Car body shops, furniture finishers and home restorers need somewhere to lay a door, bonnet, bumper or cupboard panel while they sand and paint it. They want a folding panel stand: two soft rails that hold the work at standing height, drop lower for large or awkward panels, and fold flat against a wall afterwards. One person carries it and sets it without tools. Nobody climbs on it.

It works on smooth concrete that is often wet or dusty, among paint mist and cleaning fluids. The rails must not mark finished paint. Grip on the floor can't be relied on.

The stand ships dismantled, and the buyer puts it together with two spanners of one size. Fasteners are standard metric sizes. The maker is a metal-furniture shop with no welding bay; beyond its bending machines, its only metal-forming equipment is a bench press.

| Need | Target or limit |
|---|---|
| Yearly volume | 20,000 stands |
| Work height, standing | 920 to 1,020 mm |
| Load there, spread evenly | 150 kg with no lasting bend |
| Lowest work height | 600 mm or less, with 40 kg |
| Height steps | 120 mm at most |
| Straight soft length shared by both rails | 700 mm at least |
| Mass | 5.8 kg at most |
| Folded size | 1,300 x 1,200 x 150 mm at most |
| Carton | 1,200 x 400 x 100 mm at most |
| Force to fold the empty stand | 50 N at a rail at most |
| Cost to make | 20 euros |

The designer's answer:

**A wet floor sets the load case**

150 kg is 1,470 N, so each of four arms takes about 368 N. The floor may be slippery, so I let the feet slide freely. Whatever holds the stand open then takes the whole opening force. I want 1.5 on yield in the frame and the hooks.

**Two crossed frames**

Two equal U-shaped frames cross and turn on two bolts along one axis. Each has a rail 490 mm above the pivot and foot tips 641 mm below it. With the legs 35° from upright, the pivot is 532 mm above the floor and the top of the padding is at 532 + 490 cos 35° + 17.5 = 951 mm.

The longer lower part puts the feet 705 mm apart where they touch the floor, against 562 mm between the rails. A panel resting on one rail alone still loads the stand inside its feet.

| Choice | Alternative at the brief's limits | Why it loses |
|---|---|---|
| Crossed frames | Two folding trestles | Eight legs of 0.95 m at 0.87 kg/m weigh 6.6 kg before any rail |
| Chains above the pivot | Chains 500 mm below it | Pull falls to about 570 N, but each chain must reach 900 mm at the lowest setting, where people walk |
| Chains above the pivot | Telescopic legs with pins | Four pins to reset, and at least 320 mm of extra tube per leg |
| Plug-in legs | One-piece U frame | 1,015 x 1,137 mm flat; the carton is 400 wide |
| Steel tube 25 x 1.5 | Steel 25 x 1.2 | Saves 1.1 kg, but leaves only 1.35 on yield |
| Steel tube 25 x 1.5 | Steel 28 x 1.2 | Saves 0.5 kg, still too heavy, with less wall round the pivot hole |
| Steel tube 25 x 1.5 | Aluminium 28 x 2 | Halves the tube mass, but costs several times as much per kilogram; with a 20 euro aim I stayed with steel |

**Holding the spread with a chain**

At 951 mm the load opens each crossed pair with 368 x (281 + 353) = 233 Nm. The chain pulls 192 mm above the pivot, so it carries 233 / 0.192 = 1,214 N. The frames sit 28 mm apart sideways, which skews the chain and raises this to 1,235 N. The bought chain is rated at 180 kg, or 1,766 N. The highest pull at any rating is about 1,330 N, at eight links and 125 kg.

Each link is one height step. Five links between the hooks give 994 mm and twelve give 533 mm. The largest step is the last, 97 mm.

Flatter legs raise the chain pull, so the rating falls with height: 150 kg at five and six links, 140 at seven, 125 at eight, 100 at nine, 80 at ten, 60 at eleven and 50 at twelve. A printed label wrapped round each top tube, just above one of its hooks, gives the rating for each number of links. It is clear film printed on the inside, so that cleaning fluids don't reach the ink, in white to show on the black tube, and is too thin to model.

**The leg at its pivot hole**

With free feet, the leg bends most at the pivot: 368 x 0.353 = 130 Nm. A 25 x 1.5 tube has a section modulus of 614 mm³, so the stress is 211 MPa against 355 for S355. At seven links and 140 kg it is 218 MPa, the highest at any rating. The pivot hole runs along the bending axis and so pierces the walls where bending stress is least.

The rail, with 735 N spread over 990 mm, sees at most 91 Nm, or 148 MPa.

**A joint the buyer can make**

The leg's own upper end is swaged to 21.5 mm and enters the top tube's 22 mm bore by 70 mm. Once coated, it has about 0.35 mm of play. The tube's mouth seats on a 45° shoulder. The spigot's cross hole is 9 mm and the top tube's 8.5, so the shoulder takes the thrust rather than the bolt.

The joint's shoulder sits where bending is low. At 951 mm and full load, it sees 64 Nm from the rail less 47 from the chain, or 17 Nm. Just above the cross bolt the bending is 59 Nm, but there the spigot lines the tube. Even alone, the drilled tube would see about 175 MPa. Swaging needs a die on the bench press and no welding.

**One bolt that is also the hook**

The bolt that pins each joint ends in a hook for the chain. Its bow lies 4.3 mm below the shank, which brings the chain's pull closer to the inner nut. The worst case is twelve links at 50 kg: 966 N on a 15.8 mm lever is 15.3 Nm, and about 590 MPa at the thread root with direct pull and skew added. Class 10.9 yields at 940; a mild steel hook would bend. The tip curls in to a mouth of about 5.7 mm, so a slack 4 mm link tends to stay on. The shank is 50 mm long and ends 3 mm beyond the outer nut; at 60 mm, 13 mm of thread would stand out and could scratch a passer-by.

**Turning without rubbing or denting**

Each pivot stack runs: head, washer, saddle, leg, 3 mm spacer, leg, saddle, washer, lock nut. The saddles spread the clamp over the round tube, and the spacer keeps the coated legs apart. The second leg ends 56.6 mm from the bolt head. An M8x80 bolt has 58 mm of plain shank, so both legs turn clear of the thread. The lock nut holds a light drag.

**Pieces at 20,000 stands a year**

| Piece | Count | Material | Process | What it asks of the shape |
|---|---|---|---|---|
| Top tube | 2 | S355 tube | Mandrel bent, drilled in a jig, powder coated | One 70 mm bend radius; holes far from bends |
| Leg | 4 | Same tube | Sawn, drilled, swaged and pierced, powder coated | A 6 mm hole to hang and drain by |
| Foam sleeve | 2 | NBR/PVC foam | Extruded, cut straight | One section; bore under the tube size |
| Foot cap | 4 | NBR rubber | Compression moulded | Parting at the widest rim |
| Hook bolt | 4 | 23MnB4 | Threaded, bent soft, hardened, zinc plated, baked | 5 mm inside radius; thread clear of the bend |
| Saddle washer, spacer | 4, 2 | PA6 | Injection moulded | 1° draft |

Bought: two zinc-plated chains of twelve 4 x 27 links, 9 mm wide inside so that the 8 mm hook passes; two M8x80 bolts; four plain nuts, six lock nuts and twelve washers; two printed labels. Every hexagon is 13 mm.

**From carton to stand**

1. In the works, sleeves and labels go on the top tubes and caps on the legs.
2. The buyer plugs two legs into each top tube.
3. Each hook bolt, with its inner nut and washer, goes through from inside. The outer washer and lock nut follow.
4. The frames are crossed with the hooks facing, and the spacers, saddles, washers, pivot bolts and lock nuts are fitted.
5. Both chains are hung at equal counts with the stand a little closed.

**Check against the brief**

| Target | Verdict |
|---|---|
| 20,000 a year | To be tested: repeat bending, moulding and standard bought parts suit it, but swaging 80,000 legs a year on a bench press hasn't been timed |
| Standing height | Met: 951 and 994 mm |
| 150 kg there | To be tested. Bending sums give 1.68 on yield, but the tube walls at the pivot and bend may yield locally from about 1,670 N, an estimate. At 1.14 times the load that falls short of my 1.5, so both places need stiffening or a closer sum before release |
| Lowest height, 40 kg | Met: 533 mm, rated 50 kg |
| Height steps | Met: 97 mm at most |
| Shared soft length | Met: 850 − 28 = 822 mm |
| Mass | Missed: 6.45 kg, of which the tubes are 5.7 |
| Folded size | Met: about 1,148 x 1,061 x 93 mm, over bolt heads and hooks |
| Carton | Met: sleeved top tubes are 1,015 x 321 mm and stack 70 high, with the legs inside |
| Two spanners of one size | Met: 13 mm |
| No marks on finished paint | Not shown: NBR/PVC foam can stain it with plasticiser, so a non-staining grade has to be found and tested |
| Paint mist, cleaning fluids | Not shown: strong thinners swell the NBR in sleeves and caps; the buyer has to name the fluids |
| One person, no tools | No tools: links hang on open hooks. Reaching both chains alone has to be tried |
| Folding force | To be tested, once worked out from the stand's weight, pivot drag and the feet's friction |
| Cost | Not costed; prices for every piece are needed first. Served by one steel tube size, no welding and standard fasteners |

The mass is the price of the 1.5 mm wall. Meeting 5.8 kg takes 25 x 1.2 tube in a steel that yields at 420 MPa: 6.45 − 1.1 = 5.35 kg, and 1.35 x 420 / 355 = 1.60 on yield. It costs more, and how to stiffen the thinner wall at pivot and bend within the 0.45 kg left has to be worked out. A proof load on a sample comes first; until then I won't thin it.

Other weak spots remain:
- The rails are 504 to 562 mm apart at standing height and 878 at the lowest, so narrow work needs a board across. None is supplied, and I have to ask the buyer how small the panels get.
- Safety at low settings depends on the user reading the label. This stays open: unless the buyer agrees to it, hooks, chains and legs must be strengthened.
- The flat spacer touches each round leg only along a line. Unless a wear test clears it, two saddled halves must replace it.

To the buyer: the model below still has the 1.5 mm tube. Please don't release it until the stand weighs 5.8 kg or less and still holds 150 kg at standing height.

design.py (build123d, millimetres) builds the pieces and their assembly, and ends with product, the parts list, where each made piece names the folder of its shop programs. Its other words: bodies: what moves as one, the first standing still; joins: how the copies of a body hold; joints: a tree, each at 0 in the pose drawn; holds_by: the pair that keeps a setting, or hand, or load; lifted: off the floor for this move; stops: copies that meet at the end of a range; order: each copy with the way it comes from, and how far; show: about six seconds of the product at work; slings: cloth or cord fast to two bodies; in_place: wound, tied or threaded where it sits; carries: the load of its use; yearly: how many are made in a year; spec: the ratings, loads, sizes and flows of such a product.

FILE: design.py
"""Folding X-frame panel stand: two equal tube frames on two pivot bolts, held open by two chains."""
from math import asin, atan2, cos, degrees, hypot, radians, sin, sqrt, tan

from build123d import *


# Frame. Heights run along the tubes, from the pivot axis.
TUBE_D = 25
WALL = 1.5  # one welded precision tube for top tubes and legs, its bore true within 0.2
FRAME_W = 990  # between the centres of the legs
RAIL_AT = 490
HOOK_AT = 210
SEAM_AT = 187
LEAN = 35  # of each frame from upright
BOLT_HOLE = 8.5  # for M8

# Top tube
BEND_R = 70
END_CHAMFER = 0.5

# Leg
LEG_BELOW = 634
HANG_HOLE = 6  # the leg hangs and drains by it on the coating line
HANG_AT = 52  # from the leg's lower end

# Spigot: the leg's own end, swaged. The top tube's mouth seats on its shoulder.
SPIGOT_D = 21.5  # sized by the die; once coated it has 0.35 of play in the top tube
SPIGOT_L = 70
SPIGOT_HOLE = 9  # wider than the top tube's, so that the shoulder takes the thrust
SHOULDER = 45  # degrees
NOSE_L = 4  # lead-in
NOSE_D = 20

# Foam sleeve
FOAM_D = 35
FOAM_WRAP = 35  # degrees of each bend that it covers
FOAM_BORE = 23.5  # before it is stretched onto the rail

# Foot cap
FOOT_H = 34
FOOT_TOP_D = 30
FOOT_CROWN_R = 60
FOOT_CROWN = 15  # degrees, to each side
FOOT_EDGE_R = 3
FOOT_TAPER = 5.5  # degrees
FOOT_RIM_R = 1
FOOT_SOLE = 7
FOOT_BORE = 24  # before it is stretched onto the leg

# Saddle washer and spacer
SADDLE_D = 24
SADDLE_H = 8
SADDLE_WAIST = 2
SADDLE_WALL = 2  # round the cored horns
SADDLE_FLOOR = 2.5
SPACER_T = 3
DRAFT = 1
CORNER_R = 0.6

# M8 fasteners: DIN 931 bolt, ISO 4032 nut, ISO 7040 lock nut, ISO 7089 washer
THREAD_D = 8
THREAD_PITCH = 1.25
BOLT_L = 80
BOLT_THREAD = 22  # leaves 58 of plain shank for the legs, which end 56.6 from the head
HEX_AF = 13
HEX_BLANK_D = 15.2
HEX_CHAMFER = 1
HEAD_H = 5.3
NUT_H = 6.8
LOCK_NUT_H = 9.2
COLLAR_D = 12.2
COLLAR_TAPER = 20
WASHER_D = 16
WASHER_BORE = 8.4
WASHER_T = 1.6

# Hook bolt
HOOK_WIRE = 8
HOOK_R = 9  # centre line of neck and bow
HOOK_NECK = 75  # degrees; it sets the bow low, so that the chain's line of pull passes close to the inner nut
HOOK_BOW = 195  # degrees, beyond the neck's return; the tip curls in to a mouth of 5.7, which keeps a slack link on
HOOK_SHANK = 50  # ends 3 beyond the outer lock nut
HOOK_THREAD = 49
HOOK_CHAMFER = 0.5

# Chain. The links between the hooks set the height, and with it the rating that the label gives.
# Each rating leaves 1.5 on yield in hooks and legs, with the feet free to slide.
#   links     5    6    7    8    9   10   11   12
#   height  995  950  905  850  785  715  630  535
#   kg      150  150  140  125  100   80   60   50
LINK_WIRE = 4
LINK_PITCH = 27
LINK_BORE = 9  # inside width; the hook passes with 1 to spare
LINK_PLAY = 0.02
SPAN_LINKS = 6
SPARE_INSET = 2  # the spare links hang clear of the hook
REAR_SPARES = [(0, 0), (0, 4), (0, 0)]  # swing and roll of each spare link in the one above
FRONT_SPARES = [(25, -30), (-25, -25), (5, -10)]  # they lie against the front leg

# Places that follow from the sizes
SHIFT = TUBE_D + SPACER_T  # of one frame against the other
SIDES = (-FRAME_W / 2, FRAME_W / 2)
SIN, COS = sin(radians(LEAN)), cos(radians(LEAN))
RAIL_STRAIGHT = FRAME_W - 2 * BEND_R
SHOULDER_FROM = SEAM_AT - WALL / tan(radians(SHOULDER))
SHOULDER_TO = SHOULDER_FROM + (TUBE_D - SPIGOT_D) / 2 / tan(radians(SHOULDER))
LEG_TOP = SEAM_AT + SPIGOT_L
FOOT_AT = -LEG_BELOW - FOOT_SOLE
FOOT_WIDEST_AT = FOOT_CROWN_R - (FOOT_CROWN_R - FOOT_EDGE_R) * cos(radians(FOOT_CROWN))
PIVOT_Z = (FOOT_CROWN_R - FOOT_EDGE_R) * cos(radians(LEAN - FOOT_CROWN)) + FOOT_EDGE_R - (FOOT_AT + FOOT_CROWN_R) * COS
BOW_ALONG = 2 * HOOK_R * sin(radians(HOOK_NECK))  # centre of the hook's bow, from the end of its shank
BOW_DROP = HOOK_R * (1 - 2 * cos(radians(HOOK_NECK)))  # and below the shank's axis
BOW_AT = HOOK_AT - BOW_DROP
LINK_STEP = LINK_PITCH - LINK_PLAY
LINKS = SPAN_LINKS + len(REAR_SPARES) + len(FRONT_SPARES)
SPAN, FULL_SPAN = (n * LINK_STEP - HOOK_WIRE for n in (SPAN_LINKS, LINKS))  # between the middles of the hooks' wires
BOW_Y, FULL_BOW_Y = (sqrt(span**2 - SHIFT**2) / 2 + HOOK_R for span in (SPAN, FULL_SPAN))
CHAIN_SKEW = degrees(asin(SHIFT / SPAN))
HOOK_REACH = (BOW_AT * SIN - BOW_Y) / COS  # the inner nut sets it
CHAIN_Z = PIVOT_Z + BOW_AT * COS + HOOK_REACH * SIN
FOLD = 2 * (LEAN - degrees(asin(FOAM_D / 2 / RAIL_AT)))  # until the foam sleeves meet
SPREAD = 2 * (degrees(asin(FULL_BOW_Y / hypot(BOW_AT, HOOK_REACH)) + atan2(HOOK_REACH, BOW_AT)) - LEAN)  # on the last links


def make_top_tube():
    with BuildPart() as tube:
        with BuildLine(Plane.XZ):
            FilletPolyline((SIDES[0], SEAM_AT), (SIDES[0], RAIL_AT), (SIDES[1], RAIL_AT), (SIDES[1], SEAM_AT), radius=BEND_R)
        with BuildSketch(Plane(origin=(SIDES[0], 0, SEAM_AT))):
            Circle(TUBE_D / 2)
            Circle(TUBE_D / 2 - WALL, mode=Mode.SUBTRACT)
        sweep()
        chamfer([end.outer_wire().edge() for end in tube.faces().filter_by(Plane.XY)], END_CHAMFER)
        with BuildSketch(Plane.XZ):
            with Locations(*[(x, HOOK_AT) for x in SIDES]):
                Circle(BOLT_HOLE / 2)
        extrude(amount=TUBE_D, both=True, mode=Mode.SUBTRACT)
    return tube.part


def make_leg():
    with BuildPart() as leg:
        with BuildSketch(Plane.XZ):
            Polygon((0, -LEG_BELOW), (TUBE_D / 2, -LEG_BELOW), (TUBE_D / 2, SHOULDER_FROM), (SPIGOT_D / 2, SHOULDER_TO),
                    (SPIGOT_D / 2, LEG_TOP - NOSE_L), (NOSE_D / 2, LEG_TOP), (0, LEG_TOP), align=None)
        revolve(axis=Axis.Z)
        offset(amount=-WALL, openings=leg.faces().filter_by(Plane.XY))
        with BuildSketch(Plane.YZ):
            Circle(BOLT_HOLE / 2)
        with BuildSketch(Plane.XZ):
            with Locations((0, HANG_AT - LEG_BELOW)):
                Circle(HANG_HOLE / 2)
            with Locations((0, HOOK_AT)):
                Circle(SPIGOT_HOLE / 2)
        extrude(amount=TUBE_D, both=True, mode=Mode.SUBTRACT)
    return leg.part


def make_foam_sleeve():
    half = RAIL_STRAIGHT / 2
    with BuildPart() as sleeve:
        with BuildLine(Plane.XZ) as path:
            CenterArc((-half, -BEND_R), BEND_R, 90 + FOAM_WRAP, -FOAM_WRAP)
            Line((-half, 0), (half, 0))
            CenterArc((half, -BEND_R), BEND_R, 90, -FOAM_WRAP)
        with BuildSketch(Plane(path.wire() @ 0, z_dir=path.wire() % 0)):
            Circle(FOAM_D / 2)
            Circle(FOAM_BORE / 2, mode=Mode.SUBTRACT)
        sweep()
    return sleeve.part


def make_foot_cap():
    with BuildPart() as foot:
        with BuildSketch(Plane.XZ) as section:
            with BuildLine():
                crown = JernArc((0, 0), (1, 0), FOOT_CROWN_R, FOOT_CROWN)
                edge = JernArc(crown @ 1, crown % 1, FOOT_EDGE_R, 90 + FOOT_TAPER - FOOT_CROWN)
                Polyline(edge @ 1, (FOOT_TOP_D / 2, FOOT_H), (FOOT_BORE / 2, FOOT_H), (FOOT_BORE / 2, FOOT_SOLE), (0, FOOT_SOLE), (0, 0))
            make_face()
            fillet(section.vertices().group_by(Axis.Y)[-1], FOOT_RIM_R)
        revolve(axis=Axis.Z)
    return foot.part


def make_saddle_washer():
    with BuildPart() as saddle:
        with BuildSketch():
            Circle(SADDLE_D / 2)
            Circle(BOLT_HOLE / 2, mode=Mode.SUBTRACT)
        extrude(amount=SADDLE_H, taper=DRAFT)
        with BuildSketch(Plane.XY.offset(SADDLE_H)):
            Circle(SADDLE_D / 2 - SADDLE_WALL)
            Circle(BOLT_HOLE / 2 + SADDLE_WALL, mode=Mode.SUBTRACT)
        extrude(amount=SADDLE_FLOOR - SADDLE_H, taper=DRAFT, mode=Mode.SUBTRACT)
        fillet(saddle.faces().filter_by(Plane.XY).sort_by(Axis.Z)[1].edges(), CORNER_R)
        with BuildSketch(Plane.YZ):
            with Locations((0, SADDLE_WAIST + TUBE_D / 2)):
                Circle(TUBE_D / 2)
        extrude(amount=SADDLE_D, both=True, mode=Mode.SUBTRACT)
    return saddle.part


def make_spacer():
    with BuildPart() as spacer:
        with BuildSketch():
            Circle(TUBE_D / 2)
            Circle(BOLT_HOLE / 2, mode=Mode.SUBTRACT)
        extrude(amount=SPACER_T, taper=DRAFT)
        fillet(spacer.faces().sort_by(Axis.Z)[-1].edges(), CORNER_R)
    return spacer.part


def make_hook_bolt():
    """The shank runs from the origin to +y; the bow opens upward."""
    with BuildPart() as hook:
        with BuildLine(Plane.YZ):
            Line((HOOK_SHANK, 0), (0, 0))
            CenterArc((0, -HOOK_R), HOOK_R, 90, HOOK_NECK)
            CenterArc((-BOW_ALONG, -BOW_DROP), HOOK_R, HOOK_NECK - 90, -HOOK_NECK - HOOK_BOW)
        with BuildSketch(Plane.XZ.offset(-HOOK_SHANK)):
            Circle(HOOK_WIRE / 2)
        sweep()
        chamfer(hook.faces().filter_by(GeomType.PLANE).edges(), HOOK_CHAMFER)
    return hook.part


def make_chain():
    """Taut along y between the hooks; the spare links hang from a side of each end link."""
    r = (LINK_BORE + LINK_WIRE) / 2  # of the wire's middle, round the link's ends
    side = (LINK_PITCH + LINK_WIRE) / 2 - r
    with BuildPart() as link:
        with BuildLine(Plane.XZ):
            Line((r, 0), (r, side))
            CenterArc((0, side), r, 0, 180)
            Line((-r, side), (-r, -side))
            CenterArc((0, -side), r, 180, 180)
            Line((r, -side), (r, 0))
        with BuildSketch(Plane(origin=(r, 0, 0))):
            Circle(LINK_WIRE / 2)
        sweep()
    last = (SPAN_LINKS - 1) / 2 * LINK_STEP
    twist = 360 / (SPAN_LINKS - 1)  # both end links lie flat in their hooks
    places = [Location((0, i * LINK_STEP - last, 0), (90, 0, i * twist)) for i in range(SPAN_LINKS)]
    for end, spares in ((1, REAR_SPARES), (-1, FRONT_SPARES)):
        place = Location((r, end * (last - SPARE_INSET), r + side), (0, 0, 90))
        for swing, roll in spares:
            place = place * Location((0, 0, -side), (0, swing, 0)) * Location((0, 0, -r), (roll, 0, 0))
            place = place * Location((0, 0, r + side - LINK_STEP), (0, 0, 90))
            places.append(place)
    return Part([place * link.part.solid() for place in places])


def hexagon(height):
    with BuildPart() as blank:
        with BuildSketch():
            Circle(HEX_BLANK_D / 2)
        extrude(amount=height)
        chamfer(blank.edges().filter_by(GeomType.CIRCLE), HEX_CHAMFER)
        with BuildSketch():
            RegularPolygon(HEX_AF / 2, 6, major_radius=False)
        extrude(amount=height, mode=Mode.INTERSECT)
    return blank.part


def make_pivot_bolt():
    with BuildPart() as bolt:
        add(hexagon(HEAD_H))
        with BuildSketch():
            Circle(THREAD_D / 2)
        extrude(amount=-BOLT_L)
        chamfer(bolt.edges().sort_by(Axis.Z)[0], THREAD_PITCH / 2)
    return bolt.part


def make_nut():
    with BuildPart() as nut:
        add(hexagon(NUT_H))
        Hole(THREAD_D / 2)
    return nut.part


def make_lock_nut():
    with BuildPart() as nut:
        add(hexagon(NUT_H))
        with BuildSketch(Plane.XY.offset(NUT_H)):
            Circle(COLLAR_D / 2)
        extrude(amount=LOCK_NUT_H - NUT_H, taper=COLLAR_TAPER)
        Hole(THREAD_D / 2)
    return nut.part


def make_washer():
    with BuildPart() as washer:
        with BuildSketch():
            Circle(WASHER_D / 2)
            Circle(WASHER_BORE / 2, mode=Mode.SUBTRACT)
        extrude(amount=WASHER_T)
    return washer.part


if __name__ == "__main__":
    top_tube, leg, sleeve, foot = make_top_tube(), make_leg(), make_foam_sleeve(), make_foot_cap()
    saddle, spacer, hook, chain = make_saddle_washer(), make_spacer(), make_hook_bolt(), make_chain()
    bolt, nut, lock_nut, washer = make_pivot_bolt(), make_nut(), make_lock_nut(), make_washer()

    rear = Location((-SHIFT / 2, 0, PIVOT_Z), (-LEAN, 0, 0))  # the frame of the rear rail
    front = Rot(0, 0, 180) * rear
    legs = [rear * Pos(x, 0, 0) for x in SIDES] + [front * Pos(-x, 0, 0) for x in SIDES]  # left, then right
    inner, outer = ([place * Location((0, 0, HOOK_AT), (turn, 0, 0)) * Pos(0, 0, TUBE_D / 2) for place in legs] for turn in (90, -90))
    pivots = [place * Rot(0, -90, 0) for place in legs]  # z points away from the crossing leg
    seats = [place * Pos(0, 0, TUBE_D / 2 + SADDLE_WAIST) for place in pivots]

    assembly = Compound(children=[
        *[place * top_tube for place in (rear, front)],  # Top tube
        *[place * Pos(0, 0, RAIL_AT) * sleeve for place in (rear, front)],  # Foam sleeve
        *[place * leg for place in legs],  # Leg
        *[place * Pos(0, 0, FOOT_AT) * foot for place in legs],  # Foot cap
        *[place * Pos(0, BOW_ALONG - HOOK_REACH, HOOK_AT) * hook for place in legs],  # Hook bolt
        *[place * washer for place in inner + outer],  # Washer
        *[place * Pos(0, 0, WASHER_T) * nut for place in inner],  # Nut
        *[place * Pos(0, 0, WASHER_T) * lock_nut for place in outer],  # Lock nut
        *[place * Pos(0, 0, TUBE_D / 2 - SHIFT) * spacer for place in pivots[:2]],  # Spacer
        *[place * Rot(180, 0, 0) * saddle for place in seats],  # Saddle washer
        *[place * washer for place in seats],  # Washer
        *[place * Pos(0, 0, WASHER_T) * bolt for place in (seats[0], seats[3])],  # Pivot bolt
        *[place * Pos(0, 0, WASHER_T) * lock_nut for place in (seats[2], seats[1])],  # Lock nut
        *[Location((x, 0, CHAIN_Z), (0, 0, CHAIN_SKEW)) * chain for x in SIDES],  # Chain
    ])


def copies(name, *numbers):
    return [f"{name}-{n}" for n in numbers]


def put(names, way, travel=30):
    return {"put": names, "from": list(way), "travel": travel}


def frame_steps(n, side):
    """Frame n, whose rail lies toward side * y."""
    up, inward = Vector(0, side * SIN, COS), Vector(0, -side * COS, SIN)
    steps = [{"put": [f"Top tube-{n}"]}, {"put": [f"Foam sleeve-{n}"], "along": f"Top tube-{n}"}]
    for k in (2 * n - 1, 2 * n):
        steps += [{"group": f"leg {k}", "steps": [{"put": [f"Leg-{k}"]}, put([f"Foot cap-{k}"], -up)]},
                  put([f"@leg {k}"], -up, SPIGOT_L + 5),
                  {"group": f"hook {k}", "steps": [{"put": [f"Hook bolt-{k}"]}, put([f"Nut-{k}"], -inward, HOOK_SHANK),
                                                   put([f"Washer-{k}"], -inward, HOOK_SHANK)]},
                  put([f"@hook {k}"], inward, HOOK_SHANK), put([f"Washer-{k + 4}"], -inward), put([f"Lock nut-{k}"], -inward)]
    return steps


LEFT, RIGHT = [-1, 0, 0], [1, 0, 0]
product = {
    "name": "Folding X-frame panel stand",
    "yearly": 20000,
    "pieces": {
        # The tubes' black is a gloss powder coat
        "Top tube": {"folder": "top_tube", "material": "structural steel S355", "finish": "black paint"},
        "Leg": {"folder": "leg", "material": "structural steel S355", "finish": "black paint"},  # swaged before it is coated and fitted
        "Foam sleeve": {"folder": "foam_sleeve", "material": "foam", "finish": "black foam"},  # NBR/PVC foam
        "Foot cap": {"folder": "foot_cap", "material": "rubber NBR", "finish": "black rubber"},
        "Hook bolt": {"folder": "hook_bolt", "material": "bolt steel 23MnB4", "finish": "zinc steel",
                      "threads": [{"male": True, "d": THREAD_D, "pitch": THREAD_PITCH,
                                   "from": [0, HOOK_SHANK - HOOK_THREAD, 0], "to": [0, HOOK_SHANK, 0]}]},
        "Saddle washer": {"folder": "saddle_washer", "material": "PA6", "finish": "black plastic"},
        "Spacer": {"folder": "spacer", "material": "PA6", "finish": "black plastic"},
        "Chain": {"bought": f"welded wide-link chain {LINK_WIRE} x {LINK_PITCH}, inside width {LINK_BORE}, {LINKS} links, 180 kg, zinc-plated",
                  "material": "mild steel", "finish": "zinc steel", "grams": 91},
        "Pivot bolt": {"bought": f"hexagon bolt DIN 931 M8x{BOLT_L}, class 8.8, zinc-plated", "material": "steel", "finish": "zinc steel",
                       "threads": [{"male": True, "d": THREAD_D, "pitch": THREAD_PITCH,
                                    "from": [0, 0, BOLT_THREAD - BOLT_L], "to": [0, 0, -BOLT_L]}]},
        "Lock nut": {"bought": "ISO7040 M8"},
        "Nut": {"bought": "ISO4032 M8"},
        "Washer": {"bought": "ISO7089 M8"},
    },
    "bodies": {
        "rear frame": ["Top tube-1"],
        "front frame": ["Top tube-2", "Foam sleeve-2", *copies("Washer", 3, 4, 7, 8),
                        *[c for name in ("Leg", "Foot cap", "Hook bolt", "Nut", "Lock nut", "Saddle washer") for c in copies(name, 3, 4)]],
    },
    # Feet and sleeves are stretched on after coating, and grip by their own tension
    "joins": [*[[f"Foot cap-{n}", f"Leg-{n}", "press"] for n in (1, 2, 3, 4)],
              *[[f"Foam sleeve-{n}", f"Top tube-{n}", "press"] for n in (1, 2)]],
    # The taut chains hold the setting at 0. To open further, both are first hooked at more links, one link a step
    "joints": [{"name": "fold", "type": "hinge", "on": "rear frame", "moves": "front frame", "at": [0, 0, PIVOT_Z], "axis": RIGHT,
                "range": [-FOLD, SPREAD], "lifted": True, "holds_by": ["Chain-1", "Hook bolt-3"]}],
    "stops": [{"joint": "fold", "at": -FOLD, "between": copies("Foam sleeve", 1, 2)}],
    # Steel chains that lie in open hooks: slack when folded, taut in use
    "slings": [[c, "rear frame", "front frame"] for c in copies("Chain", 1, 2)],
    "order": [
        *frame_steps(1, 1),
        {"group": "front frame", "steps": frame_steps(2, -1)},
        put(["@front frame"], [0, -COS, -SIN], 800),
        put(copies("Spacer", 1, 2), [0, 0, 1], 60),
        put(copies("Saddle washer", 1, 2), LEFT), put(copies("Saddle washer", 3, 4), RIGHT),
        put(copies("Washer", 9, 10), LEFT), put(copies("Washer", 11, 12), RIGHT),
        put(["Pivot bolt-1"], LEFT, BOLT_L), put(["Pivot bolt-2"], RIGHT, BOLT_L),
        put(["Lock nut-5"], RIGHT), put(["Lock nut-6"], LEFT),  # set to a light drag
        {"put": copies("Chain", 1, 2), "in_place": "threaded"},  # hung on the hooks with the stand a little closed
    ],
    "show": [{"move": {"fold": -FOLD}, "seconds": 3}, {"move": {"fold": 0}, "seconds": 3}],
    "carries": [{"on": copies("Foam sleeve", 1, 2), "newtons": 1470}],  # 150 kg, at five or six links
    "spec": {"grams": 5800},
}
